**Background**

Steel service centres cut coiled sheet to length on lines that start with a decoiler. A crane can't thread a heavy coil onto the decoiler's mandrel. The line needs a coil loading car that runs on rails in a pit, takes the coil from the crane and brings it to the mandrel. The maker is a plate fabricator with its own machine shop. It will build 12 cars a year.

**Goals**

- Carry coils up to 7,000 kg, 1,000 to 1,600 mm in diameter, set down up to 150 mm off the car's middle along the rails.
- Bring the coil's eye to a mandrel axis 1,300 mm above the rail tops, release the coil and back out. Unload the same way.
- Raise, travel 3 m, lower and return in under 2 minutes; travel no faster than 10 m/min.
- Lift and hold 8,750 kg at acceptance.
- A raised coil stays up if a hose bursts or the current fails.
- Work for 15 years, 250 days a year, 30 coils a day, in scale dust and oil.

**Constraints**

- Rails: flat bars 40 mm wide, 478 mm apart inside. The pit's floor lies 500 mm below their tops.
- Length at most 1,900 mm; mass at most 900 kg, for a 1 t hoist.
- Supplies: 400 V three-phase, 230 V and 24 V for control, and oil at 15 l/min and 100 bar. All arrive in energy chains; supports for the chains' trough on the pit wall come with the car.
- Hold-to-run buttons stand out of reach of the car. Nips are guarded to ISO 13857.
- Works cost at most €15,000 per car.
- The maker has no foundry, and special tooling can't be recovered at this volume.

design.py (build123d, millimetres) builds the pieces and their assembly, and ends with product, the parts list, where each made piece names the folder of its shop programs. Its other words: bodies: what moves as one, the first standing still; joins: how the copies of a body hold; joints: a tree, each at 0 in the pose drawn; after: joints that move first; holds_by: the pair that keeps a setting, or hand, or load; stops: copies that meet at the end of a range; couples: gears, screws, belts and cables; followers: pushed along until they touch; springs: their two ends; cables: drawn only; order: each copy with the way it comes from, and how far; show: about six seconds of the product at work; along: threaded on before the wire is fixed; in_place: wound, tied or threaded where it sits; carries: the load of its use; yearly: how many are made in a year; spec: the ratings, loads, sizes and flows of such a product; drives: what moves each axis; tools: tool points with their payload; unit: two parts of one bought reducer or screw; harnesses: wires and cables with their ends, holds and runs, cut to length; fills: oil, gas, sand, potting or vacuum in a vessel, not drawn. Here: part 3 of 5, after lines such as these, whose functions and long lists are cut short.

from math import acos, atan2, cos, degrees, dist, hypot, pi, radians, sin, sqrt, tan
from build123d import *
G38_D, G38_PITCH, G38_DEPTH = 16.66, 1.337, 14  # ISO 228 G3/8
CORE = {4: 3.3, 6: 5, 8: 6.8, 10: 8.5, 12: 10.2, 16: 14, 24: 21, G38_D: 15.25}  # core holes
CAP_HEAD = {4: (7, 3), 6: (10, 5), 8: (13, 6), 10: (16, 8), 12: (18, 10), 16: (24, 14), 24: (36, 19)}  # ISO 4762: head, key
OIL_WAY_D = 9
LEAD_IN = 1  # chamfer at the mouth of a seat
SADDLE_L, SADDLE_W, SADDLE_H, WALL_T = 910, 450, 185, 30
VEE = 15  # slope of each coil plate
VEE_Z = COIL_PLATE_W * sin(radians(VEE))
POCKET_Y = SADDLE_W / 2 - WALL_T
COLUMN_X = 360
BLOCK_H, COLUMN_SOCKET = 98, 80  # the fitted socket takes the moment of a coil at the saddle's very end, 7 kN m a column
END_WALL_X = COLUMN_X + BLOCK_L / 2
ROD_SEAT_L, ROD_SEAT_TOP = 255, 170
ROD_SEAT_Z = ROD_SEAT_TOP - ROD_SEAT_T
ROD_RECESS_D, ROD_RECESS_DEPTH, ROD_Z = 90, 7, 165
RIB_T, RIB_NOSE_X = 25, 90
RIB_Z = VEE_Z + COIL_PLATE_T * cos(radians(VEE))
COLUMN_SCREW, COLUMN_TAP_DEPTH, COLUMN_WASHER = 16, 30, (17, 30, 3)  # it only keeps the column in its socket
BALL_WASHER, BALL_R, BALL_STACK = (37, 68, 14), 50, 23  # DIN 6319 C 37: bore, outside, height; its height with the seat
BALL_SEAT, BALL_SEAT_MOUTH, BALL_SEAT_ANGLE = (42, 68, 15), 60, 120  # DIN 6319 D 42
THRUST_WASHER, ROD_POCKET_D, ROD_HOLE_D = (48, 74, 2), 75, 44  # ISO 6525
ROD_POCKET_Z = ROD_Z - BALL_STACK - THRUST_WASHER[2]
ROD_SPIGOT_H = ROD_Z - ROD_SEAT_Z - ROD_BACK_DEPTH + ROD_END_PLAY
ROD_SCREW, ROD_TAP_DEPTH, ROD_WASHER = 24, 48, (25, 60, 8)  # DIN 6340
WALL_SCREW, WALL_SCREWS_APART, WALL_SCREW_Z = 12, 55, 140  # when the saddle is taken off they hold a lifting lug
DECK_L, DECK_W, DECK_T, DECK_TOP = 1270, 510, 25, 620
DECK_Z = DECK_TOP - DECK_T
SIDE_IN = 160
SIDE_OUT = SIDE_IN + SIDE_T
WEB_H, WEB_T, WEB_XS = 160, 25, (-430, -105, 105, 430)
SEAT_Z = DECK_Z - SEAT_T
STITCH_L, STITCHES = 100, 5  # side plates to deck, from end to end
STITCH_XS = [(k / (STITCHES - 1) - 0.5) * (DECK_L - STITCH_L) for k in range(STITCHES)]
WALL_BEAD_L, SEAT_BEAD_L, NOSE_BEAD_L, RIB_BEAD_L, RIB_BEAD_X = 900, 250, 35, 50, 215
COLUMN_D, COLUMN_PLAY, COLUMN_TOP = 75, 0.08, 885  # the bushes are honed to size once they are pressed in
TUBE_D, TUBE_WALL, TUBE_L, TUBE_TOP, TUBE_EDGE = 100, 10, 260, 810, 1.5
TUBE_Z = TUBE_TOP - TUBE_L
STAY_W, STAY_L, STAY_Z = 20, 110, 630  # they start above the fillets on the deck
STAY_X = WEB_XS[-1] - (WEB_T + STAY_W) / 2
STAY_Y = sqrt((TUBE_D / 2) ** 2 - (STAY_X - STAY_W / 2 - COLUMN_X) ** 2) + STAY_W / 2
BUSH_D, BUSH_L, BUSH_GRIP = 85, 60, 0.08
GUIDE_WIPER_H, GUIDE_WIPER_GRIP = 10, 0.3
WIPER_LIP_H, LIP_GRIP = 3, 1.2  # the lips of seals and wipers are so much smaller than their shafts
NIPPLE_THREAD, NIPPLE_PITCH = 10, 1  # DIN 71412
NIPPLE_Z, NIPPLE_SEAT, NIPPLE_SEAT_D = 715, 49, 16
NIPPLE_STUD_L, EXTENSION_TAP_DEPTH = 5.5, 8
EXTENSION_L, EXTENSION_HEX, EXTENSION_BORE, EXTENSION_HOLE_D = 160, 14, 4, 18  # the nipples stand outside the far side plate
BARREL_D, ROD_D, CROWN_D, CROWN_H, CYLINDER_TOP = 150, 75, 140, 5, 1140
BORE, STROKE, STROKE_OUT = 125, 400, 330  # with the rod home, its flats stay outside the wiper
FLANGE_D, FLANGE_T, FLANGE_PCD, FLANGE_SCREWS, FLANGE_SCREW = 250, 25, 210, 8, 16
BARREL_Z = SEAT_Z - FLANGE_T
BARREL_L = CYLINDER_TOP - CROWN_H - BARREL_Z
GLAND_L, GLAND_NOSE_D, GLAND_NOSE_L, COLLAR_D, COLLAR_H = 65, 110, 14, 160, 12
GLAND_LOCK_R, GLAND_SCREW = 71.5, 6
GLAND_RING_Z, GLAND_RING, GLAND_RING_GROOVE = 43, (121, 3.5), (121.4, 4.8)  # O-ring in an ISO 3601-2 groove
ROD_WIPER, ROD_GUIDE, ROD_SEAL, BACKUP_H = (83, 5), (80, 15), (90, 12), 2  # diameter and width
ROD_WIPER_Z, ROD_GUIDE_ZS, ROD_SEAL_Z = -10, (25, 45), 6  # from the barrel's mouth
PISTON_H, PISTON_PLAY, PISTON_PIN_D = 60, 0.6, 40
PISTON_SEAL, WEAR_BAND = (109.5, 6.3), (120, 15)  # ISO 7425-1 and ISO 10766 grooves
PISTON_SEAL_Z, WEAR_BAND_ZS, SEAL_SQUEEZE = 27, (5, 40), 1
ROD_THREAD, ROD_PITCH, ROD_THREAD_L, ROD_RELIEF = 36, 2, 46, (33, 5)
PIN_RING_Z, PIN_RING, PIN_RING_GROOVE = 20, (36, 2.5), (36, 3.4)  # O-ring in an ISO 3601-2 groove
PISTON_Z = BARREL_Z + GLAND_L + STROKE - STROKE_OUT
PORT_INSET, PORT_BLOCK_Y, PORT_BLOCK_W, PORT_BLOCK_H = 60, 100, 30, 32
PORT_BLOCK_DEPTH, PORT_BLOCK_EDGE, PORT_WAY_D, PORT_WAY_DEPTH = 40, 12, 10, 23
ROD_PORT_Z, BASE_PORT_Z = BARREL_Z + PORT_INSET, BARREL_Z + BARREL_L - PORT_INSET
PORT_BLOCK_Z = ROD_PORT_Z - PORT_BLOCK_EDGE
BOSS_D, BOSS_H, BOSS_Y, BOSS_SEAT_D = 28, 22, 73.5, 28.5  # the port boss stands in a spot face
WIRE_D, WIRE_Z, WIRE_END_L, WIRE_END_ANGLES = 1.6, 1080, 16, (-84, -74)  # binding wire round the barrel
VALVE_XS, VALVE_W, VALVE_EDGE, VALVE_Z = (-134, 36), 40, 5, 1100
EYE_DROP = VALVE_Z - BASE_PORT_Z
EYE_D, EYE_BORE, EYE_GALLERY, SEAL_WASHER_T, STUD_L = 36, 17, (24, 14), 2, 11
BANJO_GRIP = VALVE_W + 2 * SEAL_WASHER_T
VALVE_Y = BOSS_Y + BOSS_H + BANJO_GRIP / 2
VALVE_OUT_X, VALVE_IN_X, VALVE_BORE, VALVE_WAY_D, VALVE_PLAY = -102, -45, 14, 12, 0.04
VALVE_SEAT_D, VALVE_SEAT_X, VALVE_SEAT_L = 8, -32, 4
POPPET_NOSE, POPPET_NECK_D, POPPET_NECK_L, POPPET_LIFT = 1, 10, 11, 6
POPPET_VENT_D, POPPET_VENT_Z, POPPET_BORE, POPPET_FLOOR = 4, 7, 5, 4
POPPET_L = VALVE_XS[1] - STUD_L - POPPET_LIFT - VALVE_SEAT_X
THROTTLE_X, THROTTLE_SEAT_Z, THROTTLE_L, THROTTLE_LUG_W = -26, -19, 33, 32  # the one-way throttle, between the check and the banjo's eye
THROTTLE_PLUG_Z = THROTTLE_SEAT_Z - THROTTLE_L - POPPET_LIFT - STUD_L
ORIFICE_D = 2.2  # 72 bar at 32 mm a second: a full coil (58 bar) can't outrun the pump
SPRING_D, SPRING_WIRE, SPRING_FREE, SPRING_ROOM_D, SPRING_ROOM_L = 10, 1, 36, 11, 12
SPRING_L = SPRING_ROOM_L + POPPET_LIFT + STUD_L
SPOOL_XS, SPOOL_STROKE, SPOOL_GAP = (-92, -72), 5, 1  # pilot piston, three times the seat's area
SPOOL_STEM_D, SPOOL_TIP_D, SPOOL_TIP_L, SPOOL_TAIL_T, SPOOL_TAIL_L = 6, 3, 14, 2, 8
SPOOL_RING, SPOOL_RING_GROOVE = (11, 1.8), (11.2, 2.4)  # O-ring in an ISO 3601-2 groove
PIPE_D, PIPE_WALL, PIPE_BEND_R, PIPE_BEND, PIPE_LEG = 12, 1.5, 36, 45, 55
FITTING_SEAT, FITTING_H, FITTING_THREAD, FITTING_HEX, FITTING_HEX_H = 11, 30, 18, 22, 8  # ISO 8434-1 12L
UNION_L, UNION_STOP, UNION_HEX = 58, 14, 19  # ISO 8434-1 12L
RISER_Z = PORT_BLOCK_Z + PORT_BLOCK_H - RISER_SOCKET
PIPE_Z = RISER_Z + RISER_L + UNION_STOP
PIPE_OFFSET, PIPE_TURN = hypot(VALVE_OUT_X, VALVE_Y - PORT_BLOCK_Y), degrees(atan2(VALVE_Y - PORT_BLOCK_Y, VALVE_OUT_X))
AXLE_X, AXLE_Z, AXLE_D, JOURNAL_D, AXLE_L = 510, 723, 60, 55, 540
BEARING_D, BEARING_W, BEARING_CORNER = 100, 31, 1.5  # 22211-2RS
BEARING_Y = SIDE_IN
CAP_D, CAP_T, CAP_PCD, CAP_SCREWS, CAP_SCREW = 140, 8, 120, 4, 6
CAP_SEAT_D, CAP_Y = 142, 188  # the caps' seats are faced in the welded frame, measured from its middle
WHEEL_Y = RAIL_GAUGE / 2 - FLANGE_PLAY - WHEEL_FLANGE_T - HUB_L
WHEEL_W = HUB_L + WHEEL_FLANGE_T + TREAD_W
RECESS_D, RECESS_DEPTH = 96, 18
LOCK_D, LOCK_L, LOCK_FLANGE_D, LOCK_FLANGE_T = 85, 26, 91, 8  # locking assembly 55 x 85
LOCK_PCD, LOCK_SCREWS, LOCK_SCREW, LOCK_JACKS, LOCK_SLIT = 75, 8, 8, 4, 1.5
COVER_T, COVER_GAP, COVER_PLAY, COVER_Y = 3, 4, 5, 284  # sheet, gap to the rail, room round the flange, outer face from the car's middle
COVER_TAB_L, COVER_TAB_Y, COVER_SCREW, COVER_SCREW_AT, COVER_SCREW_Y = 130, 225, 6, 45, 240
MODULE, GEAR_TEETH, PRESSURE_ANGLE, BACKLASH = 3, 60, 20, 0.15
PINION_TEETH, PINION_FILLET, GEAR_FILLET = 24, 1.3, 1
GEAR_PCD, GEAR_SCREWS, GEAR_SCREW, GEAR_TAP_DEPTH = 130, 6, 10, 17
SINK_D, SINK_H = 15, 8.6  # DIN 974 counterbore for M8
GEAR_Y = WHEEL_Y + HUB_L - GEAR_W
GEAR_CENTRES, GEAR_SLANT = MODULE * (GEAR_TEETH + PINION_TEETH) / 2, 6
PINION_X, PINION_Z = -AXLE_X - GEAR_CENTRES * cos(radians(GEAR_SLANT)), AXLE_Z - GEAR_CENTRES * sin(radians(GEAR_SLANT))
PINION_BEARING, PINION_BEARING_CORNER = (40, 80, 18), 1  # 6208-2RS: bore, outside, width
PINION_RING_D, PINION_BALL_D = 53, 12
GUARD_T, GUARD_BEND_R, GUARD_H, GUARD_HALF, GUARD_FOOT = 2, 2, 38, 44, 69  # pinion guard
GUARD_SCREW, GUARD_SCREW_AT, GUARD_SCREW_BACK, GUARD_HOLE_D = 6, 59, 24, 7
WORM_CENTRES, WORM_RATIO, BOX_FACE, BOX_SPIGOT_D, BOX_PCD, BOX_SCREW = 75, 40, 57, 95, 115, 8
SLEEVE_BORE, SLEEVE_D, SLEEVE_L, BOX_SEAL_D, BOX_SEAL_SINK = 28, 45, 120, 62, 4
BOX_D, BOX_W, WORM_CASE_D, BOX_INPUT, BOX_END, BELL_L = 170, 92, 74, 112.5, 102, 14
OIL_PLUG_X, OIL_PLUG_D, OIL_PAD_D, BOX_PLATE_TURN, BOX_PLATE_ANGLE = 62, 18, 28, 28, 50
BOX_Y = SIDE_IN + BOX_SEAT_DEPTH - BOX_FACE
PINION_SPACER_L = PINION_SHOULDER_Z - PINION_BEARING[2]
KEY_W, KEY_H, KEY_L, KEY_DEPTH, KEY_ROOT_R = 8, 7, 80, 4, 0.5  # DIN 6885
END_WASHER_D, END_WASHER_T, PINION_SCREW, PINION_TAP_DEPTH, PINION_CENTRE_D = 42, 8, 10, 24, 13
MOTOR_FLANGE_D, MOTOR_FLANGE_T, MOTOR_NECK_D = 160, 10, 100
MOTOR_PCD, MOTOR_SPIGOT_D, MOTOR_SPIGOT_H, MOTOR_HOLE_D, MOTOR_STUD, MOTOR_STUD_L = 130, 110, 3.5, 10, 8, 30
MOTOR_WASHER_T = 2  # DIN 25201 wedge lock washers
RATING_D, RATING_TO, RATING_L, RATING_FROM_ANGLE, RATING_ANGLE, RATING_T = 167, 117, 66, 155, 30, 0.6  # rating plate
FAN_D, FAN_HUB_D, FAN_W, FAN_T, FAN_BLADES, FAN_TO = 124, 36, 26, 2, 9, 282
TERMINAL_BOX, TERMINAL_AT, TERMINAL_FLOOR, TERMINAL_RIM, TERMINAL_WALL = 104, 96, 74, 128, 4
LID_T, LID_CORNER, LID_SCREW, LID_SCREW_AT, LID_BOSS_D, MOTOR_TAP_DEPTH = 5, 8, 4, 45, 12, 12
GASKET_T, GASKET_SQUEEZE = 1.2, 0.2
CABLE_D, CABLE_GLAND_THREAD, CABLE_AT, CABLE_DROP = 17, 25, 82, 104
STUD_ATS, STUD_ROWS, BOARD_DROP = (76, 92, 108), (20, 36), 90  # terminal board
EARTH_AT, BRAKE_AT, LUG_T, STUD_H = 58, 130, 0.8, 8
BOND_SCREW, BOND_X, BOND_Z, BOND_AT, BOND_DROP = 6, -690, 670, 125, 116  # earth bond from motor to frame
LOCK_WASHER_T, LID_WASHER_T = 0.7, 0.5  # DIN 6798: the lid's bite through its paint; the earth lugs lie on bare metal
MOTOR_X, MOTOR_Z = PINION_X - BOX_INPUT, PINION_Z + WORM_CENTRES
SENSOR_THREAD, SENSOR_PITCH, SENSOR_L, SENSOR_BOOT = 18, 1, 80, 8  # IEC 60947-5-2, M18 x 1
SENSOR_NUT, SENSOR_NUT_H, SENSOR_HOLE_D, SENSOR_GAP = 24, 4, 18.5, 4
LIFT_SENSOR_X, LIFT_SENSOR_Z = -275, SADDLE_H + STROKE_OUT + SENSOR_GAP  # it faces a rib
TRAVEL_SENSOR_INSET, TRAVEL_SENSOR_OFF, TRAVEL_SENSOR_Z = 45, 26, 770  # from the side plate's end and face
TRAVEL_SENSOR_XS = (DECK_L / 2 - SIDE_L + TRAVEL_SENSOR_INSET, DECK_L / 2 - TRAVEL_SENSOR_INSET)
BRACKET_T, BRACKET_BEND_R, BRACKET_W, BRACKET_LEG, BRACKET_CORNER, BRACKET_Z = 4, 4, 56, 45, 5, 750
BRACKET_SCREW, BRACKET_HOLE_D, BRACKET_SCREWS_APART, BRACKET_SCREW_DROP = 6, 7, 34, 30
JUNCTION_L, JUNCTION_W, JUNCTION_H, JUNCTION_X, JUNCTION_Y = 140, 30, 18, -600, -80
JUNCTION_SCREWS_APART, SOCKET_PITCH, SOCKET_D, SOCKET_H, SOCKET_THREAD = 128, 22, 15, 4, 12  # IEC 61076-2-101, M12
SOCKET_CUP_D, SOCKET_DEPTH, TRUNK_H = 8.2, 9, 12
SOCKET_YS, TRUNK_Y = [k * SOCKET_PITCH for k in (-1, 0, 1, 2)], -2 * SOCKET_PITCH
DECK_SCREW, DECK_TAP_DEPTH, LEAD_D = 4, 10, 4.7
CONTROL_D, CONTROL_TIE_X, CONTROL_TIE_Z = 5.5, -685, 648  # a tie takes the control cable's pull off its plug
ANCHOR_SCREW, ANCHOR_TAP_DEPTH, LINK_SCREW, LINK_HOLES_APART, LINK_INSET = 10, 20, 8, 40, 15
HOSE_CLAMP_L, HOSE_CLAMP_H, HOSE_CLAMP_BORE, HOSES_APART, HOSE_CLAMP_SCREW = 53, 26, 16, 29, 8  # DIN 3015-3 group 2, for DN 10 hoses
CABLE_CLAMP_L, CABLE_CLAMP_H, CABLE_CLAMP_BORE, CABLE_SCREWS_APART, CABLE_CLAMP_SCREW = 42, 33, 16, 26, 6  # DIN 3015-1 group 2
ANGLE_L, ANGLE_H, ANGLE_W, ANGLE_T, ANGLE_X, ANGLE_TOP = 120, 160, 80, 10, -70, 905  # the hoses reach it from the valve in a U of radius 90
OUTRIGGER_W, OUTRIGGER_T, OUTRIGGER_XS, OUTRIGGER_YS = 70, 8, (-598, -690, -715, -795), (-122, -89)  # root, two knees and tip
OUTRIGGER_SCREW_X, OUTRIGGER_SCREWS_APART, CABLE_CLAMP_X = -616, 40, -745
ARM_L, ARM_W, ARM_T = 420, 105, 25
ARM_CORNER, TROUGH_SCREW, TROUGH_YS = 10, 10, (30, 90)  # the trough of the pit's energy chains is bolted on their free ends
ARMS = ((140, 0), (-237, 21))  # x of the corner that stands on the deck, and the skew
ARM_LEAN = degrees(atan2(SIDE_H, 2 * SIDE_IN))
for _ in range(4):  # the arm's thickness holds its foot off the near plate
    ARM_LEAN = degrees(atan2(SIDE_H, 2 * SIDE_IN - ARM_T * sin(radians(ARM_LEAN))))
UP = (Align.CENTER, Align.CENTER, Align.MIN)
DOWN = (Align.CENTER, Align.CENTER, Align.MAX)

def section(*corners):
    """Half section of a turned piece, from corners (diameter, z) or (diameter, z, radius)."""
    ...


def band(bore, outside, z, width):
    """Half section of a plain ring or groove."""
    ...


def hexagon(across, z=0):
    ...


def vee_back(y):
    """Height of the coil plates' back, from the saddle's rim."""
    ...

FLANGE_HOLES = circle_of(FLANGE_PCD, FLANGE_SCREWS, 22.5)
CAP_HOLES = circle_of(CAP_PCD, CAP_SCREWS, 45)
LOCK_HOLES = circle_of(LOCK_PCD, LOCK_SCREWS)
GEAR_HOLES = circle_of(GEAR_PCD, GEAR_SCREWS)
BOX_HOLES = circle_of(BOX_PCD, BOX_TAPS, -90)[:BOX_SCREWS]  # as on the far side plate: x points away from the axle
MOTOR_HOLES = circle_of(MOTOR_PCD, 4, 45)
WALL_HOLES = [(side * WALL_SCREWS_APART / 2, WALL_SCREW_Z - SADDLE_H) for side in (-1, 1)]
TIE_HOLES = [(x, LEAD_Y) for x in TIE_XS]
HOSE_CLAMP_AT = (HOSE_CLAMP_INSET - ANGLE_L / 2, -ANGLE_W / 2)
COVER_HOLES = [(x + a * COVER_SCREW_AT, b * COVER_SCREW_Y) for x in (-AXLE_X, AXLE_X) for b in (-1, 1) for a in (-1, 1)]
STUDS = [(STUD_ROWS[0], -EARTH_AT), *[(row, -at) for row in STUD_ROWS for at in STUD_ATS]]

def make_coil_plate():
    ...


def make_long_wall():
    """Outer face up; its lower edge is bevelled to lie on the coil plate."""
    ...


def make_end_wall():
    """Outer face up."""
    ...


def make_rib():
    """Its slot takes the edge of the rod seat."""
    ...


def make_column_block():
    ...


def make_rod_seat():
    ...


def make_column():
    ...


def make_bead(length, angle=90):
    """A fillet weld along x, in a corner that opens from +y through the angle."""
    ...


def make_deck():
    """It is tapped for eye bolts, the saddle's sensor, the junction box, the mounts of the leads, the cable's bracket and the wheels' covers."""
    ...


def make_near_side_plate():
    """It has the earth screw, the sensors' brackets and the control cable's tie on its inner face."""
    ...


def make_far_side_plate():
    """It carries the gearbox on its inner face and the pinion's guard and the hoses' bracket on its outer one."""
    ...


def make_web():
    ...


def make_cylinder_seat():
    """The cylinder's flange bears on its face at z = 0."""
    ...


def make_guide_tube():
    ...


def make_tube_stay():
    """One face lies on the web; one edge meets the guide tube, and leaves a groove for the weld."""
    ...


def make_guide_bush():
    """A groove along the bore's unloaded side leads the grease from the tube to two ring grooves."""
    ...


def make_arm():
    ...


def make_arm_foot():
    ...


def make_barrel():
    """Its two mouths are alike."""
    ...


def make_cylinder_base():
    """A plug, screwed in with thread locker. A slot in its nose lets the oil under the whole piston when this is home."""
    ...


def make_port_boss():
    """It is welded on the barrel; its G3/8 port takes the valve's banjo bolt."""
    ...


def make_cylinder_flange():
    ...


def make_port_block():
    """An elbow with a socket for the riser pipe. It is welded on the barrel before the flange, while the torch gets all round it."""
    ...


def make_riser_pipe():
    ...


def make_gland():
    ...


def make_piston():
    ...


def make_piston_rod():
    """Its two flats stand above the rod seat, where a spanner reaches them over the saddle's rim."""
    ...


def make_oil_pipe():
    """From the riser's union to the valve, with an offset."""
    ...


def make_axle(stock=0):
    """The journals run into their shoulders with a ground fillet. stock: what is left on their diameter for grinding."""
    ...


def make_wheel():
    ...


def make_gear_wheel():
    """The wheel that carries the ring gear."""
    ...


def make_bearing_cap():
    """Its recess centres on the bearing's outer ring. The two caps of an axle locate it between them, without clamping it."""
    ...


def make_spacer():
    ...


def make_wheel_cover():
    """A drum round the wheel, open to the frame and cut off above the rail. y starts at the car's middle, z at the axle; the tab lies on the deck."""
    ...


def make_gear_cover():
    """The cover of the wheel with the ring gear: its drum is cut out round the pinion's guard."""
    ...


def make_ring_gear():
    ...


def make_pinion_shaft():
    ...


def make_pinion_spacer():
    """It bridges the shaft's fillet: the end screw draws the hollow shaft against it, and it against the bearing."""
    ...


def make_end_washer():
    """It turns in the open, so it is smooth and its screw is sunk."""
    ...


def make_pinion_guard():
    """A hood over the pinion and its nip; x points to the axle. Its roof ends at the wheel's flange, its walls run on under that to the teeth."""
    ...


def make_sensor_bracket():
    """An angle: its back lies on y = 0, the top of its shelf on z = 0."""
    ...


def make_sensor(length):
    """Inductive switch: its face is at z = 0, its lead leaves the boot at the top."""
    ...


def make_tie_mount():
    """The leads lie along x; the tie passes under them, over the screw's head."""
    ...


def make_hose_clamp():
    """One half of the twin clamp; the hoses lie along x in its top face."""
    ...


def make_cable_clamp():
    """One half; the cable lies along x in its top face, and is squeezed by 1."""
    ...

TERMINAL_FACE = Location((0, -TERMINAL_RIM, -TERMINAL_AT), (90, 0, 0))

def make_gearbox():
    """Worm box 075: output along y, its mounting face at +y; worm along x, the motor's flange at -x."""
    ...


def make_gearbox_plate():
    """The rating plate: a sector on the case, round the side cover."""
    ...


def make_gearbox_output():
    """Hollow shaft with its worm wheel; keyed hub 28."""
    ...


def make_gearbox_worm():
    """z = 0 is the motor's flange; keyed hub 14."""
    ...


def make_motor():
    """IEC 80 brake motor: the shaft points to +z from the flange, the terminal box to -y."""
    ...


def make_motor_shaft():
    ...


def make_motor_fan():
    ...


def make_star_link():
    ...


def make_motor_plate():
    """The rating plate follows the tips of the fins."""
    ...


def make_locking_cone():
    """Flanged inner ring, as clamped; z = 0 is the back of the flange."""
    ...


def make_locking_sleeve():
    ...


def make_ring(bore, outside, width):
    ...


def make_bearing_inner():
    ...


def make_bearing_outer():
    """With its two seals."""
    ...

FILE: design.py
def ball_set(play=0):
    """The inner ring of the pinion's bearing, and the room in which its balls run."""
    bore, outside, width = PINION_BEARING
    with BuildPart() as balls:
        with Locations((0, 0, width / 2)):
            Cylinder((PINION_RING_D + play) / 2, width)
            Torus((bore + outside) / 4, (PINION_BALL_D + play) / 2)
    return balls.part


def make_pinion_bearing_inner():
    balls = ball_set()
    with BuildPart() as ring:
        add(balls)
        Hole(PINION_BEARING[0] / 2)
        chamfer(ring.edges(Select.LAST).filter_by(GeomType.CIRCLE), PINION_BEARING_CORNER)
    return ring.part


def make_pinion_bearing_outer():
    """With its two seals."""
    balls, (_, outside, width) = ball_set(0.1), PINION_BEARING
    with BuildPart() as ring:
        Cylinder(outside / 2, width, align=UP)
        chamfer(ring.edges().filter_by(GeomType.CIRCLE), PINION_BEARING_CORNER)
        add(balls, mode=Mode.SUBTRACT)
    return ring.part


def make_ball_washer():
    """Its flat face is at the top."""
    bore, outside, height = BALL_WASHER
    with BuildPart() as washer:
        revolve(band(bore, outside, 0, height), Axis.Z)
        with Locations((0, 0, sqrt(BALL_R ** 2 - (bore / 2) ** 2))):
            Sphere(BALL_R, mode=Mode.INTERSECT)
    return washer.part


def make_ball_seat():
    bore, outside, height = BALL_SEAT
    with BuildPart() as seat:
        Cylinder(outside / 2, height, align=UP)
        with Locations((0, 0, height)):
            CounterSinkHole(bore / 2, BALL_SEAT_MOUTH / 2, counter_sink_angle=BALL_SEAT_ANGLE)
    return seat.part


def make_split_ring(bore, outside, width):
    """Tape, cut to length and wound into its groove."""
    with BuildPart() as ring:
        revolve(band(bore, outside, 0, width), Axis.Z, 357)
    return ring.part


def make_u_ring(shaft, outside, width):
    """Its lips, at the top, press on the shaft and on the groove's floor."""
    middle = (shaft + outside) / 2
    with BuildPart() as ring:
        revolve(section((shaft + 0.4, 0), (outside, 0), (outside + LIP_GRIP, width), (middle + 2, width), (middle, width / 2),
                        (middle - 2, width), (shaft - LIP_GRIP, width)), Axis.Z)
    return ring.part


def make_wiper(shaft, outside, width):
    """Its lip stands out at the top, so that the dirt stays outside."""
    with BuildPart() as wiper:
        revolve(section((shaft + 1, 0), (outside, 0), (outside, width), (shaft + 5, width), (shaft + 2, width + WIPER_LIP_H),
                        (shaft - LIP_GRIP, width + WIPER_LIP_H), (shaft + 1, width / 2)), Axis.Z)
    return wiper.part


def make_o_ring(bore, cord):
    with BuildPart() as ring:
        Torus((bore + cord) / 2, cord / 2)
    return ring.part


def make_check_valve():
    """Body of the pilot-operated check valve. Lifting oil enters at the back and passes the check's seat and the throttle's to the banjo's eye.
    Lowering oil enters at the end and leaves below; on its way it drives the pilot piston against the poppet."""
    (left, right), (gallery_d, gallery_w) = VALVE_XS, EYE_GALLERY
    spool_end, seat_start = SPOOL_XS[1] + SPOOL_STROKE, VALVE_SEAT_X - VALVE_SEAT_L
    bores = [(G38_D, left, left + G38_DEPTH), (CORE[G38_D], left, SPOOL_XS[0]), (VALVE_BORE, SPOOL_XS[0], spool_end),
             (VALVE_WAY_D, spool_end, seat_start), (VALVE_SEAT_D, seat_start, VALVE_SEAT_X), (VALVE_BORE, VALVE_SEAT_X, right),
             (G38_D, right - G38_DEPTH, right)]
    throttle_bores = [(G38_D, G38_DEPTH), (VALVE_BORE, THROTTLE_SEAT_Z - THROTTLE_PLUG_Z), (VALVE_SEAT_D, -THROTTLE_PLUG_Z)]
    with BuildPart() as valve:
        with Locations(((left + right) / 2, 0, 0)):
            Box(right - left, VALVE_W, VALVE_W)
        chamfer(valve.edges().filter_by(Axis.X), VALVE_EDGE)
        with BuildSketch(Plane.XZ):
            with Locations((0, -EYE_DROP)):
                Circle(EYE_D / 2)
                Rectangle(EYE_D, EYE_DROP, align=(Align.CENTER, Align.MIN))
            with Locations((THROTTLE_X, 0)):
                Rectangle(THROTTLE_LUG_W, -THROTTLE_PLUG_Z, align=(Align.CENTER, Align.MAX))
        extrude(amount=VALVE_W / 2, both=True)
        with Locations(Location((0, 0, -EYE_DROP), (90, 0, 0))):
            Hole(EYE_BORE / 2)
            Cylinder(gallery_d / 2, gallery_w, mode=Mode.SUBTRACT)
        with Locations((THROTTLE_X, 0, THROTTLE_PLUG_Z)):
            for d, depth in throttle_bores:
                Cylinder(d / 2, depth, align=UP, mode=Mode.SUBTRACT)
        with Locations(Location((THROTTLE_X, 0, -EYE_DROP), (0, 90, 0))):  # the plug of this cross drilling is left out
            Cylinder(OIL_WAY_D / 2, -THROTTLE_X, align=UP, mode=Mode.SUBTRACT)
        for d, start, end in bores:
            with Locations(Plane.YZ.offset(start)):
                Cylinder(d / 2, end - start, align=UP, mode=Mode.SUBTRACT)
        with Locations(Plane.YZ.offset(SPOOL_XS[0])):  # lead-in for the pilot piston's O-ring
            Cone(CORE[G38_D] / 2, VALVE_BORE / 2, 2 * LEAD_IN, align=UP, mode=Mode.SUBTRACT)
        with Locations(Location((VALVE_IN_X, VALVE_W / 2, 0), (90, 0, 0)), (VALVE_OUT_X, 0, -VALVE_W / 2)):
            Cylinder(G38_D / 2, G38_DEPTH, align=UP, mode=Mode.SUBTRACT)
            Cylinder(PORT_WAY_D / 2, VALVE_W / 2, align=UP, mode=Mode.SUBTRACT)
    return valve.part


def make_poppet(length=POPPET_L):
    """Its cone meets the seat at z = 0; a vent lets the load's pressure behind it."""
    d, cone = VALVE_BORE - VALVE_PLAY, (POPPET_NECK_D - VALVE_SEAT_D) / 2
    with BuildPart() as poppet:
        revolve(section((0, -POPPET_NOSE), (VALVE_SEAT_D - 2 * POPPET_NOSE, -POPPET_NOSE), (POPPET_NECK_D, cone), (POPPET_NECK_D, POPPET_NECK_L),
                        (d, POPPET_NECK_L), (d, length), (0, length)), Axis.Z)
        with Locations((0, 0, length)):
            CounterBoreHole(POPPET_BORE / 2, SPRING_ROOM_D / 2, SPRING_ROOM_L, length - POPPET_FLOOR)
        with Locations(Location((0, 0, POPPET_VENT_Z), (90, 0, 0))):
            Hole(POPPET_VENT_D / 2)
    return poppet.part


def make_throttle_poppet():
    """Lifting oil pushes it open. Its spring seats it again, so oil that leaves the cylinder has only the orifice in its nose."""
    plain = make_poppet(THROTTLE_L)
    with BuildPart() as poppet:
        add(plain)
        Hole(ORIFICE_D / 2)
    return poppet.part


def make_pilot_piston():
    """z is the valve's x. At rest its flat tail stands on the lowering nipple, and the oil passes on both sides."""
    d, (back, front), (floor, width) = VALVE_BORE - VALVE_PLAY, SPOOL_XS, SPOOL_RING_GROOVE
    tail, tip = VALVE_XS[0] + STUD_L, VALVE_SEAT_X - POPPET_NOSE - SPOOL_GAP
    with BuildPart() as piston:
        revolve(section((0, tail), (d, tail), (d, tail + SPOOL_TAIL_L), (SPOOL_STEM_D, tail + SPOOL_TAIL_L), (SPOOL_STEM_D, back),
                        (d, back), (d, front), (SPOOL_STEM_D, front), (SPOOL_STEM_D, tip - SPOOL_TIP_L - 3),
                        (SPOOL_TIP_D, tip - SPOOL_TIP_L), (SPOOL_TIP_D, tip), (0, tip)), Axis.Z)
        revolve(band(floor, VALVE_BORE, (back + front - width) / 2, width), Axis.Z, mode=Mode.SUBTRACT)
        with Locations((0, 0, tail)):
            with GridLocations(VALVE_BORE + SPOOL_TAIL_T, 0, 2, 1):
                Box(VALVE_BORE, VALVE_BORE, SPOOL_TAIL_L, align=UP, mode=Mode.SUBTRACT)
    return piston.part


def make_valve_plug():
    with BuildPart() as plug:
        extrude(hexagon(FITTING_HEX), FITTING_HEX_H)
        revolve(band(SPRING_ROOM_D, G38_D, -STUD_L, STUD_L), Axis.Z)
    return plug.part


def make_banjo_bolt():
    with BuildPart() as bolt:
        extrude(hexagon(FITTING_HEX), FITTING_HEX_H)
        Cylinder(G38_D / 2, BANJO_GRIP + STUD_L, align=DOWN)
        with Locations((0, 0, OIL_WAY_D - BANJO_GRIP / 2)):
            Cylinder(OIL_WAY_D / 2, BANJO_GRIP + STUD_L, align=DOWN, mode=Mode.SUBTRACT)
        with Locations(Location((0, 0, -BANJO_GRIP / 2), (90, 0, 0))):
            Hole(VALVE_SEAT_D / 2)
    return bolt.part


def make_hose_nipple():
    """G3/8 to ISO 8434-1 12L: M18 x 1.5 with a 24 degree cone."""
    with BuildPart() as nipple:
        revolve(section((0, -STUD_L), (G38_D, -STUD_L), (G38_D, 0), (FITTING_THREAD, 0), (FITTING_THREAD, 19), (0, 19)), Axis.Z)
        extrude(hexagon(FITTING_HEX), FITTING_HEX_H)
        revolve(section((0, -STUD_L), (OIL_WAY_D, -STUD_L), (OIL_WAY_D, 12), (PIPE_D, 12), (PIPE_D, 13.6), (14.3, 19), (0, 19)), Axis.Z, mode=Mode.SUBTRACT)
    return nipple.part


def make_pipe_fitting():
    """G3/8 stud coupling, ISO 8434-1 12L, with its nut and cutting ring."""
    with BuildPart() as fitting:
        revolve(section((0, -STUD_L), (G38_D, -STUD_L), (G38_D, 0), (FITTING_THREAD, 0), (FITTING_THREAD, FITTING_H), (0, FITTING_H)), Axis.Z)
        extrude(hexagon(FITTING_HEX), FITTING_HEX_H)
        extrude(hexagon(FITTING_HEX, FITTING_SEAT + 2), FITTING_H / 2)
        with Locations((0, 0, FITTING_H)):
            CounterBoreHole(OIL_WAY_D / 2, PIPE_D / 2, FITTING_H - FITTING_SEAT)
    return fitting.part


def make_pipe_union():
    """Straight coupling, ISO 8434-1 12L, with its two nuts and cutting rings."""
    with BuildPart() as union:
        Cylinder(FITTING_THREAD / 2, UNION_L / 2, align=UP)
        extrude(hexagon(UNION_HEX), FITTING_HEX_H / 2)
        extrude(hexagon(FITTING_HEX, UNION_L / 2), -FITTING_H / 2)
        with Locations((0, 0, UNION_L / 2)):
            CounterBoreHole(OIL_WAY_D / 2, PIPE_D / 2, (UNION_L - UNION_STOP) / 2)
        mirror(about=Plane.XY)
    return union.part


def make_binding_wire():
    """One turn, which hangs on the port boss; its ends stand up. It is only on in store, and holds nothing in use."""
    radius, rise = (BARREL_D + WIRE_D) / 2, (BASE_PORT_Z + (BOSS_D + WIRE_D) / 2 - WIRE_Z) / 2
    with BuildPart() as wire:
        with Locations(Location((0, 0, rise), (degrees(atan2(rise, radius)), 0, 0))):
            Torus(hypot(radius, rise), WIRE_D / 2)
            for angle in WIRE_END_ANGLES:  # the twist between them is left plain
                with PolarLocations(radius + WIRE_D / 2, 1, angle):
                    with Locations((0, 0, -WIRE_D)):
                        Cylinder(WIRE_D / 2, WIRE_END_L, align=UP)
    return wire.part


def make_grease_nipple():
    with BuildPart() as nipple:
        revolve(section((0, -NIPPLE_STUD_L), (NIPPLE_THREAD, -NIPPLE_STUD_L), (NIPPLE_THREAD, 0), (6, 3), (4.5, 7), (6.5, 8.5), (6.5, 10),
                        (4, 12), (0, 12)), Axis.Z)
        extrude(hexagon(11), 3)
        Hole(1)
    return nipple.part


def make_grease_extension():
    with BuildPart() as extension:
        Cylinder(NIPPLE_THREAD / 2, NIPPLE_STUD_L, align=DOWN)
        Cylinder(EXTENSION_HEX / 2 - 0.5, EXTENSION_L, align=UP)
        extrude(hexagon(EXTENSION_HEX, EXTENSION_L), -EXTENSION_HEX)
        with Locations((0, 0, EXTENSION_L)):
            CounterBoreHole(EXTENSION_BORE / 2, NIPPLE_THREAD / 2, EXTENSION_TAP_DEPTH)
    return extension.part


# ================================================================ bought: fasteners
def shank(d, length):
    return section((0, -length), (d - 1.2, -length), (d, 0.6 - length), (d, 0), (0, 0))


def make_cap_screw(d, length):
    head, key = CAP_HEAD[d]
    with BuildPart() as screw:
        revolve(shank(d, length), Axis.Z)
        revolve(section((0, 0), (head, 0), (head, 0.9 * d), (head - 0.18 * d, d), (0, d)), Axis.Z)
        extrude(hexagon(key, 0.45 * d), d, mode=Mode.SUBTRACT)
    return screw.part


def make_countersunk_screw(d, length):
    with BuildPart() as screw:
        revolve(shank(d, length), Axis.Z)
        Cone(d / 2, 1.12 * d, 0.62 * d, align=DOWN)
        extrude(hexagon(2 * d / 3, -0.44 * d), d, mode=Mode.SUBTRACT)
    return screw.part


def make_hex_bolt(d, length, across, head):
    with BuildPart() as bolt:
        revolve(shank(d, length), Axis.Z)
        extrude(hexagon(across), head)
    return bolt.part


def make_set_screw(d, length):
    with BuildPart() as screw:
        revolve(shank(d, length), Axis.Z)
        extrude(hexagon(d / 2, -0.78 * d), d, mode=Mode.SUBTRACT)
    return screw.part


def make_stud(d, length):
    with BuildPart() as stud:
        Cylinder(d / 2, length, align=DOWN)
        chamfer(stud.edges().filter_by(GeomType.CIRCLE), 0.6)
    return stud.part


def make_nut(d, across, height):
    with BuildPart() as nut:
        extrude(hexagon(across), height)
        Hole(d / 2)
    return nut.part


def make_piston_nut():
    with BuildPart() as nut:
        extrude(hexagon(55), 31)
        revolve(section((0, 31), (51.7, 31), (44, 41.8), (0, 41.8)), Axis.Z)
        Hole(ROD_THREAD / 2)
    return nut.part


def make_key():
    with BuildPart() as key:
        with BuildSketch(Plane.YZ):
            SlotOverall(KEY_L, KEY_W, rotation=90)
        extrude(amount=KEY_H)
        chamfer(key.faces().filter_by(Axis.X).edges(), KEY_ROOT_R)
    return key.part


# ================================================================ places
FLIP, TO_FAR, TO_NEAR, TO_RIGHT = Rot(180, 0, 0), Rot(-90, 0, 0), Rot(90, 0, 0), Plane.YZ.location
BOTH_WAYS = (Rot(0, 0, 0), Rot(0, 0, 180))
GUIDES = [Pos(x, 0, 0) for x in (-COLUMN_X, COLUMN_X)]
# z points outward from the middle of the axle: driven near, driven far, idle near, idle far
HUBS = [Pos(x, 0, AXLE_Z) * way for x in (-AXLE_X, AXLE_X) for way in (TO_NEAR, TO_FAR)]
LOCKS = [hub * Pos(0, 0, WHEEL_Y + WHEEL_W - RECESS_DEPTH) for hub in HUBS]
COVERS = [Pos(x, 0, AXLE_Z) * way for x in (-AXLE_X, AXLE_X) for way in BOTH_WAYS[::-1]]  # in the order of the hubs
MOUTH = Pos(0, 0, BARREL_Z)
BASE = Pos(0, 0, BARREL_Z + BARREL_L) * FLIP
BOSS = Pos(0, BOSS_Y, BASE_PORT_Z) * TO_FAR
VALVE = Pos(0, VALVE_Y, VALVE_Z)
THROTTLE = VALVE * Pos(THROTTLE_X, 0, THROTTLE_SEAT_Z) * FLIP
# the check's and the throttle's
VALVE_PLUGS = [VALVE * TO_RIGHT * Pos(0, 0, VALVE_XS[1]), VALVE * Pos(THROTTLE_X, 0, THROTTLE_PLUG_Z) * FLIP]

BOX = Pos(PINION_X, BOX_Y, PINION_Z)
OUTPUT = BOX * TO_FAR * Rot(0, 0, 180 / PINION_TEETH - GEAR_SLANT * (1 + GEAR_TEETH / PINION_TEETH))
PINION = OUTPUT * Pos(0, 0, SLEEVE_L / 2)
GUARD = Pos(PINION_X, SIDE_OUT, PINION_Z) * TO_FAR * Rot(0, 0, -GEAR_SLANT)
MOTOR = Pos(MOTOR_X, BOX_Y, MOTOR_Z) * TO_RIGHT
LID = MOTOR * TERMINAL_FACE * Pos(0, 0, GASKET_T - GASKET_SQUEEZE)
BOARD = MOTOR * Pos(0, -BOARD_DROP, 0) * TO_NEAR
CABLE_X, CABLE_Z, GLAND_Y = MOTOR_X - CABLE_AT, MOTOR_Z - CABLE_DROP, BOX_Y - TERMINAL_BOX / 2
BOND_ENDS = ([MOTOR_X - BOND_AT, GLAND_Y, MOTOR_Z - BOND_DROP], [BOND_X, -SIDE_IN, BOND_Z])
BOND_LUGS = [Pos(*end) * way * Pos(0, 0, LUG_T) for end, way in zip(BOND_ENDS, (TO_NEAR, TO_FAR * Rot(0, 0, 90)))]
END_WALLS = [way * Pos(END_WALL_X, 0, SADDLE_H) * TO_RIGHT for way in BOTH_WAYS[::-1]]
BRACKETS = [Pos(x, -SIDE_IN, BRACKET_Z) for x in TRAVEL_SENSOR_XS]
# motor's end, idle end, saddle
SENSORS = [*[Pos(x, TRAVEL_SENSOR_OFF - SIDE_IN, TRAVEL_SENSOR_Z) * FLIP for x in TRAVEL_SENSOR_XS], Pos(LIFT_SENSOR_X, 0, LIFT_SENSOR_Z)]
JUNCTION = Pos(JUNCTION_X, JUNCTION_Y, DECK_TOP)
SOCKETS = [JUNCTION * Pos(0, y, JUNCTION_H + SOCKET_H) for y in SOCKET_YS]
TRUNK = JUNCTION * Pos(0, TRUNK_Y, JUNCTION_H + TRUNK_H)
MOUNTS = [*[Pos(x, y, DECK_TOP) for x, y in TIE_HOLES], Pos(CONTROL_TIE_X, -SIDE_IN, CONTROL_TIE_Z) * TO_FAR]
ARM_PLACES = [Pos(x, ARM_T * sin(radians(ARM_LEAN)) - SIDE_IN, DECK_TOP) * Rot(ARM_LEAN, 0, 0)
              * Location((ARM_CORNER, ARM_CORNER, 0), (0, 0, skew)) * Pos(-ARM_CORNER, -ARM_CORNER) for x, skew in ARMS]
ROD_END = Pos(0, 0, ROD_Z - ROD_SPIGOT_H) * FLIP
COLUMN_ENDS = [at * Pos(0, 0, SADDLE_H - BLOCK_H) * FLIP for at in GUIDES]
HOSE_BRACKET = Pos(ANGLE_X, SIDE_OUT + ANGLE_T, ANGLE_TOP)
HOSE_CLAMP = HOSE_BRACKET * Pos(*HOSE_CLAMP_AT, HOSE_CLAMP_H / 2)
CABLE_CLAMP = Pos(CABLE_CLAMP_X, OUTRIGGER_YS[1], DECK_Z + CABLE_CLAMP_H / 2)
# near side plate, far side plate, arms
STITCH_PLACES = [*[way * Pos(x, y, DECK_TOP) * face for way in BOTH_WAYS[::-1] for y, face in zip((SIDE_OUT, SIDE_IN), BOTH_WAYS) for x in STITCH_XS],
                 *[at * Pos(ARM_W / 2, ARM_L, z) * face for at in ARM_PLACES for z, face in ((ARM_T, BOTH_WAYS[1]), (0, FLIP))]]
# each rib's far and near face
RIB_BEADS = [Pos(x, 0, SADDLE_H + vee_back(RIB_T / 2)) * way * Pos(0, RIB_T / 2) * Rot(-VEE, 0, 0) for x in (-RIB_BEAD_X, RIB_BEAD_X) for way in BOTH_WAYS]
NOSE_BEADS = [Pos(end * (RIB_NOSE_X + NOSE_BEAD_L / 2), 0, ROD_SEAT_TOP) * way * Pos(0, RIB_T / 2) for end in (-1, 1) for way in BOTH_WAYS]

if __name__ == "__main__":
    coil_plate, long_wall, end_wall, rib, block = make_coil_plate(), make_long_wall(), make_end_wall(), make_rib(), make_column_block()
    column, web, tube, stay, bush = make_column(), make_web(), make_guide_tube(), make_tube_stay(), make_guide_bush()
    axle, wheel, cap, spacer = make_axle(), make_wheel(), make_bearing_cap(), make_spacer()
    arm, arm_foot, cone, sleeve = make_arm(), make_arm_foot(), make_locking_cone(), make_locking_sleeve()
    inner_ring, outer_ring = make_bearing_inner(), make_bearing_outer()
    wheel_cover, cover_screw = make_wheel_cover(), make_cap_screw(COVER_SCREW, 12)
    guide_wiper = make_wiper(COLUMN_D, BUSH_D + GUIDE_WIPER_GRIP, GUIDE_WIPER_H - WIPER_LIP_H)
    rod_guide, motor_washer = make_split_ring(ROD_D + 0.06, *ROD_GUIDE), make_ring(8.7, 16.6, MOTOR_WASHER_T)
    grease_nipple, hose_nipple = make_grease_nipple(), make_hose_nipple()
    seal_washer, terminal_nut = make_ring(17.3, 24, SEAL_WASHER_T), make_nut(4, 7, 3.2)
    earth_screw, lock_washer = make_hex_bolt(BOND_SCREW, 10, 10, 4), make_ring(6.4, 11, LOCK_WASHER_T)
    column_screw, column_washer, flange_screw = make_cap_screw(COLUMN_SCREW, 45), make_ring(*COLUMN_WASHER), make_cap_screw(FLANGE_SCREW, 45)
    lock_screw, gear_screw, box_screw = make_cap_screw(LOCK_SCREW, 30), make_cap_screw(GEAR_SCREW, 30), make_cap_screw(BOX_SCREW, 35)
    cap_screw, lid_screw = make_countersunk_screw(CAP_SCREW, 20), make_cap_screw(LID_SCREW, 16)
    motor_stud, motor_nut = make_stud(MOTOR_STUD, MOTOR_STUD_L), make_nut(MOTOR_STUD, 13, 6.8)
    guard_screw, lid_washer = make_cap_screw(GUARD_SCREW, 12), make_ring(4.3, 8, LID_WASHER_T)
    bracket, sensor, tie_mount = make_sensor_bracket(), make_sensor(SENSOR_L), make_tie_mount()
    sensor_nut, bracket_screw = make_nut(SENSOR_THREAD, SENSOR_NUT, SENSOR_NUT_H), make_cap_screw(BRACKET_SCREW, 12)
    wall_screw, junction_screw, mount_screw = make_cap_screw(WALL_SCREW, 16), make_cap_screw(DECK_SCREW, 25), make_countersunk_screw(DECK_SCREW, 12)
    wear_band, grease_extension = make_split_ring(WEAR_BAND[0], BORE - 0.06, WEAR_BAND[1]), make_grease_extension()
    poppet_spring, valve_plug = make_ring(SPRING_D - 2 * SPRING_WIRE, SPRING_D, SPRING_L), make_valve_plug()
    hose_clamp, cable_clamp = make_hose_clamp(), make_cable_clamp()
    anchor_screw, cable_clamp_screw = make_cap_screw(ANCHOR_SCREW, 25), make_cap_screw(CABLE_CLAMP_SCREW, 45)
    stitch_bead, seat_bead, nose_bead = make_bead(STITCH_L), make_bead(SEAT_BEAD_L), make_bead(NOSE_BEAD_L)
    wall_bead, rib_bead = make_bead(WALL_BEAD_L, 90 + VEE), make_bead(RIB_BEAD_L, 90 + VEE)
    assembly = Compound(children=[
        *[way * Pos(0, 0, VEE_Z) * Rot(-VEE, 0, 0) * coil_plate for way in BOTH_WAYS],  # Coil plate
        *[way * Pos(0, -POCKET_Y, SADDLE_H) * TO_NEAR * long_wall for way in BOTH_WAYS[::-1]],  # Long wall
        *[at * end_wall for at in END_WALLS],  # End wall
        *[at * Pos(x, y, WALL_T) * wall_screw for at in END_WALLS for x, y in WALL_HOLES],  # Wall screw
        *[way * Pos(0, RIB_T / 2, RIB_Z) * TO_NEAR * rib for way in BOTH_WAYS[::-1]],  # Rib
        *[at * Pos(0, 0, SADDLE_H - BLOCK_H) * block for at in GUIDES],  # Column block
        Pos(0, 0, ROD_SEAT_Z) * make_rod_seat(),  # Rod seat-1
        *[at * Pos(0, 0, SADDLE_H) * column for at in GUIDES],  # Column
        *[at * column_washer for at in COLUMN_ENDS],  # Column washer
        *[at * Pos(0, 0, COLUMN_WASHER[2]) * column_screw for at in COLUMN_ENDS],  # Column screw
        *[way * Pos(0, SADDLE_W / 2, SADDLE_H + vee_back(SADDLE_W / 2)) * Rot(-VEE, 0, 0) * wall_bead for way in BOTH_WAYS],  # Wall weld
        *[way * Pos(0, -POCKET_Y, ROD_SEAT_TOP) * seat_bead for way in BOTH_WAYS[::-1]],  # Seat weld
        *[at * rib_bead for at in RIB_BEADS],  # Rib weld
        *[at * nose_bead for at in NOSE_BEADS],  # Nose weld
        *[at * stitch_bead for at in STITCH_PLACES],  # Stitch weld

        Pos(0, 0, DECK_Z) * make_deck(),  # Deck-1
        Pos(0, -SIDE_IN, DECK_TOP) * TO_NEAR * make_near_side_plate(),  # Near side plate-1
        Pos(0, SIDE_IN, DECK_TOP) * BOTH_WAYS[1] * TO_NEAR * make_far_side_plate(),  # Far side plate-1
        *[Pos(x - WEB_T / 2, 0, DECK_TOP) * TO_RIGHT * web for x in WEB_XS],  # Web
        Pos(0, 0, SEAT_Z) * make_cylinder_seat(),  # Cylinder seat-1
        *[at * Pos(0, 0, TUBE_Z) * tube for at in GUIDES],  # Guide tube
        *[Pos(x, y, STAY_Z) * stay for x in (-STAY_X, STAY_X) for y in (-STAY_Y, STAY_Y)],  # Tube stay
        *[at * Pos(0, 0, TUBE_TOP - GUIDE_WIPER_H - BUSH_L) * bush for at in GUIDES],  # Guide bush
        *[at * Pos(0, 0, TUBE_Z + GUIDE_WIPER_H + BUSH_L) * FLIP * bush for at in GUIDES],  # Guide bush
        *[at * Pos(0, 0, TUBE_TOP - GUIDE_WIPER_H) * guide_wiper for at in GUIDES],  # Guide wiper
        *[at * Pos(0, 0, TUBE_Z + GUIDE_WIPER_H) * FLIP * guide_wiper for at in GUIDES],  # Guide wiper
        *[at * Pos(0, NIPPLE_SEAT, NIPPLE_Z) * TO_FAR * grease_extension for at in GUIDES],  # Grease extension
        *[at * Pos(0, NIPPLE_SEAT + EXTENSION_L, NIPPLE_Z) * TO_FAR * grease_nipple for at in GUIDES],  # Grease nipple

        MOUTH * make_barrel(),  # Barrel-1
        BASE * make_cylinder_base(),  # Cylinder base-1
        MOUTH * make_cylinder_flange(),  # Cylinder flange-1
        Pos(0, PORT_BLOCK_Y, PORT_BLOCK_Z) * make_port_block(),  # Port block-1
        Pos(0, PORT_BLOCK_Y, RISER_Z) * make_riser_pipe(),  # Riser pipe-1
        BOSS * make_port_boss(),  # Port boss-1
        *[MOUTH * Pos(x, y) * FLIP * flange_screw for x, y in FLANGE_HOLES],  # Flange screw
        MOUTH * make_gland(),  # Gland-1
        MOUTH * Pos(0, -GLAND_LOCK_R, -COLLAR_H) * FLIP * make_set_screw(GLAND_SCREW, COLLAR_H),  # Gland screw-1
        MOUTH * Pos(0, 0, GLAND_RING_Z) * make_o_ring(*GLAND_RING),  # Gland O-ring-1
        BASE * Pos(0, 0, GLAND_RING_Z) * make_o_ring(*GLAND_RING),  # Base O-ring-1
        MOUTH * Pos(0, 0, ROD_WIPER_Z + ROD_WIPER[1]) * FLIP * make_wiper(ROD_D, *ROD_WIPER),  # Rod wiper-1
        MOUTH * Pos(0, 0, ROD_SEAL_Z) * make_u_ring(ROD_D, *ROD_SEAL),  # Rod seal-1
        MOUTH * Pos(0, 0, ROD_SEAL_Z - BACKUP_H) * make_ring(ROD_D + 0.1, ROD_SEAL[0], BACKUP_H),  # Backup ring-1
        *[MOUTH * Pos(0, 0, z) * rod_guide for z in ROD_GUIDE_ZS],  # Rod guide ring
        Pos(0, 0, ROD_Z) * make_piston_rod(),  # Piston rod-1
        Pos(0, 0, ROD_POCKET_Z) * make_ring(*THRUST_WASHER),  # Thrust washer-1
        Pos(0, 0, ROD_Z - BALL_STACK) * make_ball_seat(),  # Conical seat-1
        Pos(0, 0, ROD_Z - BALL_WASHER[2]) * make_ball_washer(),  # Spherical washer-1
        ROD_END * make_ring(*ROD_WASHER),  # Rod washer-1
        ROD_END * Pos(0, 0, ROD_WASHER[2]) * make_cap_screw(ROD_SCREW, 50),  # Rod screw-1
        Pos(0, 0, PISTON_Z) * make_piston(),  # Piston-1
        Pos(0, 0, PISTON_Z + PIN_RING_Z) * make_o_ring(*PIN_RING),  # Piston O-ring-1
        Pos(0, 0, PISTON_Z + PISTON_SEAL_Z) * make_ring(PISTON_SEAL[0], BORE + 2 * SEAL_SQUEEZE, PISTON_SEAL[1]),  # Piston seal-1
        *[Pos(0, 0, PISTON_Z + z) * wear_band for z in WEAR_BAND_ZS],  # Wear band
        Pos(0, 0, PISTON_Z + PISTON_H) * make_piston_nut(),  # Piston nut-1
        VALVE * make_check_valve(),  # Check valve-1
        VALVE * TO_RIGHT * make_pilot_piston(),  # Pilot piston-1
        VALVE * TO_RIGHT * Pos(0, 0, sum(SPOOL_XS) / 2) * make_o_ring(*SPOOL_RING),  # Pilot O-ring-1
        VALVE * TO_RIGHT * Pos(0, 0, VALVE_SEAT_X) * make_poppet(),  # Poppet-1
        THROTTLE * make_throttle_poppet(),  # Throttle poppet-1
        *[at * Pos(0, 0, -SPRING_L) * poppet_spring for at in VALVE_PLUGS],  # Poppet spring
        *[at * valve_plug for at in VALVE_PLUGS],  # Valve plug
        BOSS * Pos(0, 0, BOSS_H + BANJO_GRIP) * make_banjo_bolt(),  # Banjo bolt-1
        *[BOSS * Pos(0, 0, BOSS_H + z) * seal_washer for z in (0, BANJO_GRIP - SEAL_WASHER_T)],  # Bonded seal
        VALVE * Pos(VALVE_IN_X, VALVE_W / 2, 0) * TO_FAR * hose_nipple,  # Hose nipple-1
        VALVE * Pos(VALVE_XS[0], 0, 0) * Rot(0, -90, 0) * hose_nipple,  # Hose nipple-2
        Pos(0, PORT_BLOCK_Y, PIPE_Z - UNION_STOP / 2) * make_pipe_union(),  # Pipe union-1
        VALVE * Pos(VALVE_OUT_X, 0, -VALVE_W / 2) * FLIP * make_pipe_fitting(),  # Pipe fitting-1
        Pos(0, PORT_BLOCK_Y, PIPE_Z) * Rot(0, 0, PIPE_TURN) * make_oil_pipe(),  # Oil pipe-1
        Pos(0, 0, WIRE_Z) * make_binding_wire(),  # Binding wire-1

        *[hub * axle for hub in HUBS[::2]],  # Axle
        *[hub * Pos(0, 0, BEARING_Y) * inner_ring for hub in HUBS],  # Bearing inner
        *[hub * Pos(0, 0, BEARING_Y) * outer_ring for hub in HUBS],  # Bearing outer
        *[hub * Pos(0, 0, CAP_Y) * cap for hub in HUBS],  # Bearing cap
        *[hub * Pos(x, y, CAP_Y + CAP_T) * cap_screw for hub in HUBS for x, y in CAP_HOLES],  # Cap screw
        *[hub * Pos(0, 0, BEARING_Y + BEARING_W) * spacer for hub in HUBS],  # Spacer
        *[HUBS[k] * Pos(0, 0, WHEEL_Y) * wheel for k in (0, 2, 3)],  # Wheel
        HUBS[1] * Pos(0, 0, WHEEL_Y) * make_gear_wheel(),  # Gear wheel-1
        *[lock * cone for lock in LOCKS],  # Locking cone
        *[lock * sleeve for lock in LOCKS],  # Locking sleeve
        *[lock * Pos(x, y, LOCK_FLANGE_T) * lock_screw for lock in LOCKS for x, y in LOCK_HOLES],  # Locking screw

        HUBS[1] * Pos(0, 0, GEAR_Y) * make_ring_gear(),  # Ring gear-1
        *[HUBS[1] * Pos(x, y, WHEEL_Y) * FLIP * gear_screw for x, y in GEAR_HOLES],  # Gear screw
        PINION * make_pinion_shaft(),  # Pinion shaft-1
        PINION * make_pinion_spacer(),  # Pinion spacer-1
        PINION * Pos(0, 0, PINION_SPACER_L) * make_pinion_bearing_inner(),  # Pinion bearing inner-1
        PINION * Pos(0, 0, PINION_SPACER_L) * make_pinion_bearing_outer(),  # Pinion bearing outer-1
        OUTPUT * Pos(SLEEVE_BORE / 2 - KEY_DEPTH, 0, 0) * make_key(),  # Key-1
        OUTPUT * FLIP * Pos(0, 0, SLEEVE_L / 2) * make_end_washer(),  # End washer-1
        OUTPUT * FLIP * Pos(0, 0, SLEEVE_L / 2 + END_WASHER_T) * make_countersunk_screw(PINION_SCREW, 30),  # Pinion bolt-1
        GUARD * make_pinion_guard(),  # Pinion guard-1
        *[GUARD * Pos(-GUARD_SCREW_BACK, y, GUARD_T) * guard_screw for y in (-GUARD_SCREW_AT, GUARD_SCREW_AT)],  # Guard screw
        *[COVERS[k] * wheel_cover for k in (0, 2, 3)],  # Wheel cover
        COVERS[1] * make_gear_cover(),  # Gear cover-1
        *[Pos(x, y, DECK_Z - COVER_T) * FLIP * cover_screw for x, y in COVER_HOLES],  # Cover screw
        BOX * make_gearbox(),  # Gearbox-1
        OUTPUT * make_gearbox_output(),  # Gearbox output-1
        MOTOR * make_gearbox_worm(),  # Gearbox worm-1
        BOX * TO_NEAR * Pos(0, 0, BOX_W / 2) * Rot(0, 0, BOX_PLATE_TURN) * make_gearbox_plate(),  # Gearbox plate-1
        *[BOX * TO_FAR * Pos(-x, y, SIDE_OUT - BOX_Y - SINK_H) * box_screw for x, y in BOX_HOLES],  # Gearbox screw
        MOTOR * make_motor(),  # Motor-1
        MOTOR * make_motor_shaft(),  # Motor shaft-1
        MOTOR * Pos(0, 0, -FAN_TO) * make_motor_fan(),  # Motor fan-1
        MOTOR * Rot(0, 0, RATING_FROM_ANGLE) * make_motor_plate(),  # Motor plate-1
        *[MOTOR * Pos(x, y, MOTOR_FLANGE_T) * motor_stud for x, y in MOTOR_HOLES],  # Motor stud
        *[MOTOR * Pos(x, y, -MOTOR_FLANGE_T) * FLIP * motor_washer for x, y in MOTOR_HOLES],  # Motor washer
        *[MOTOR * Pos(x, y, -MOTOR_FLANGE_T - MOTOR_WASHER_T) * FLIP * motor_nut for x, y in MOTOR_HOLES],  # Motor nut
        BOARD * Pos(STUD_ROWS[1], -STUD_ATS[1]) * make_star_link(),  # Star link-1
        *[BOARD * Pos(x, y, LUG_T) * terminal_nut for x, y in STUDS],  # Terminal nut
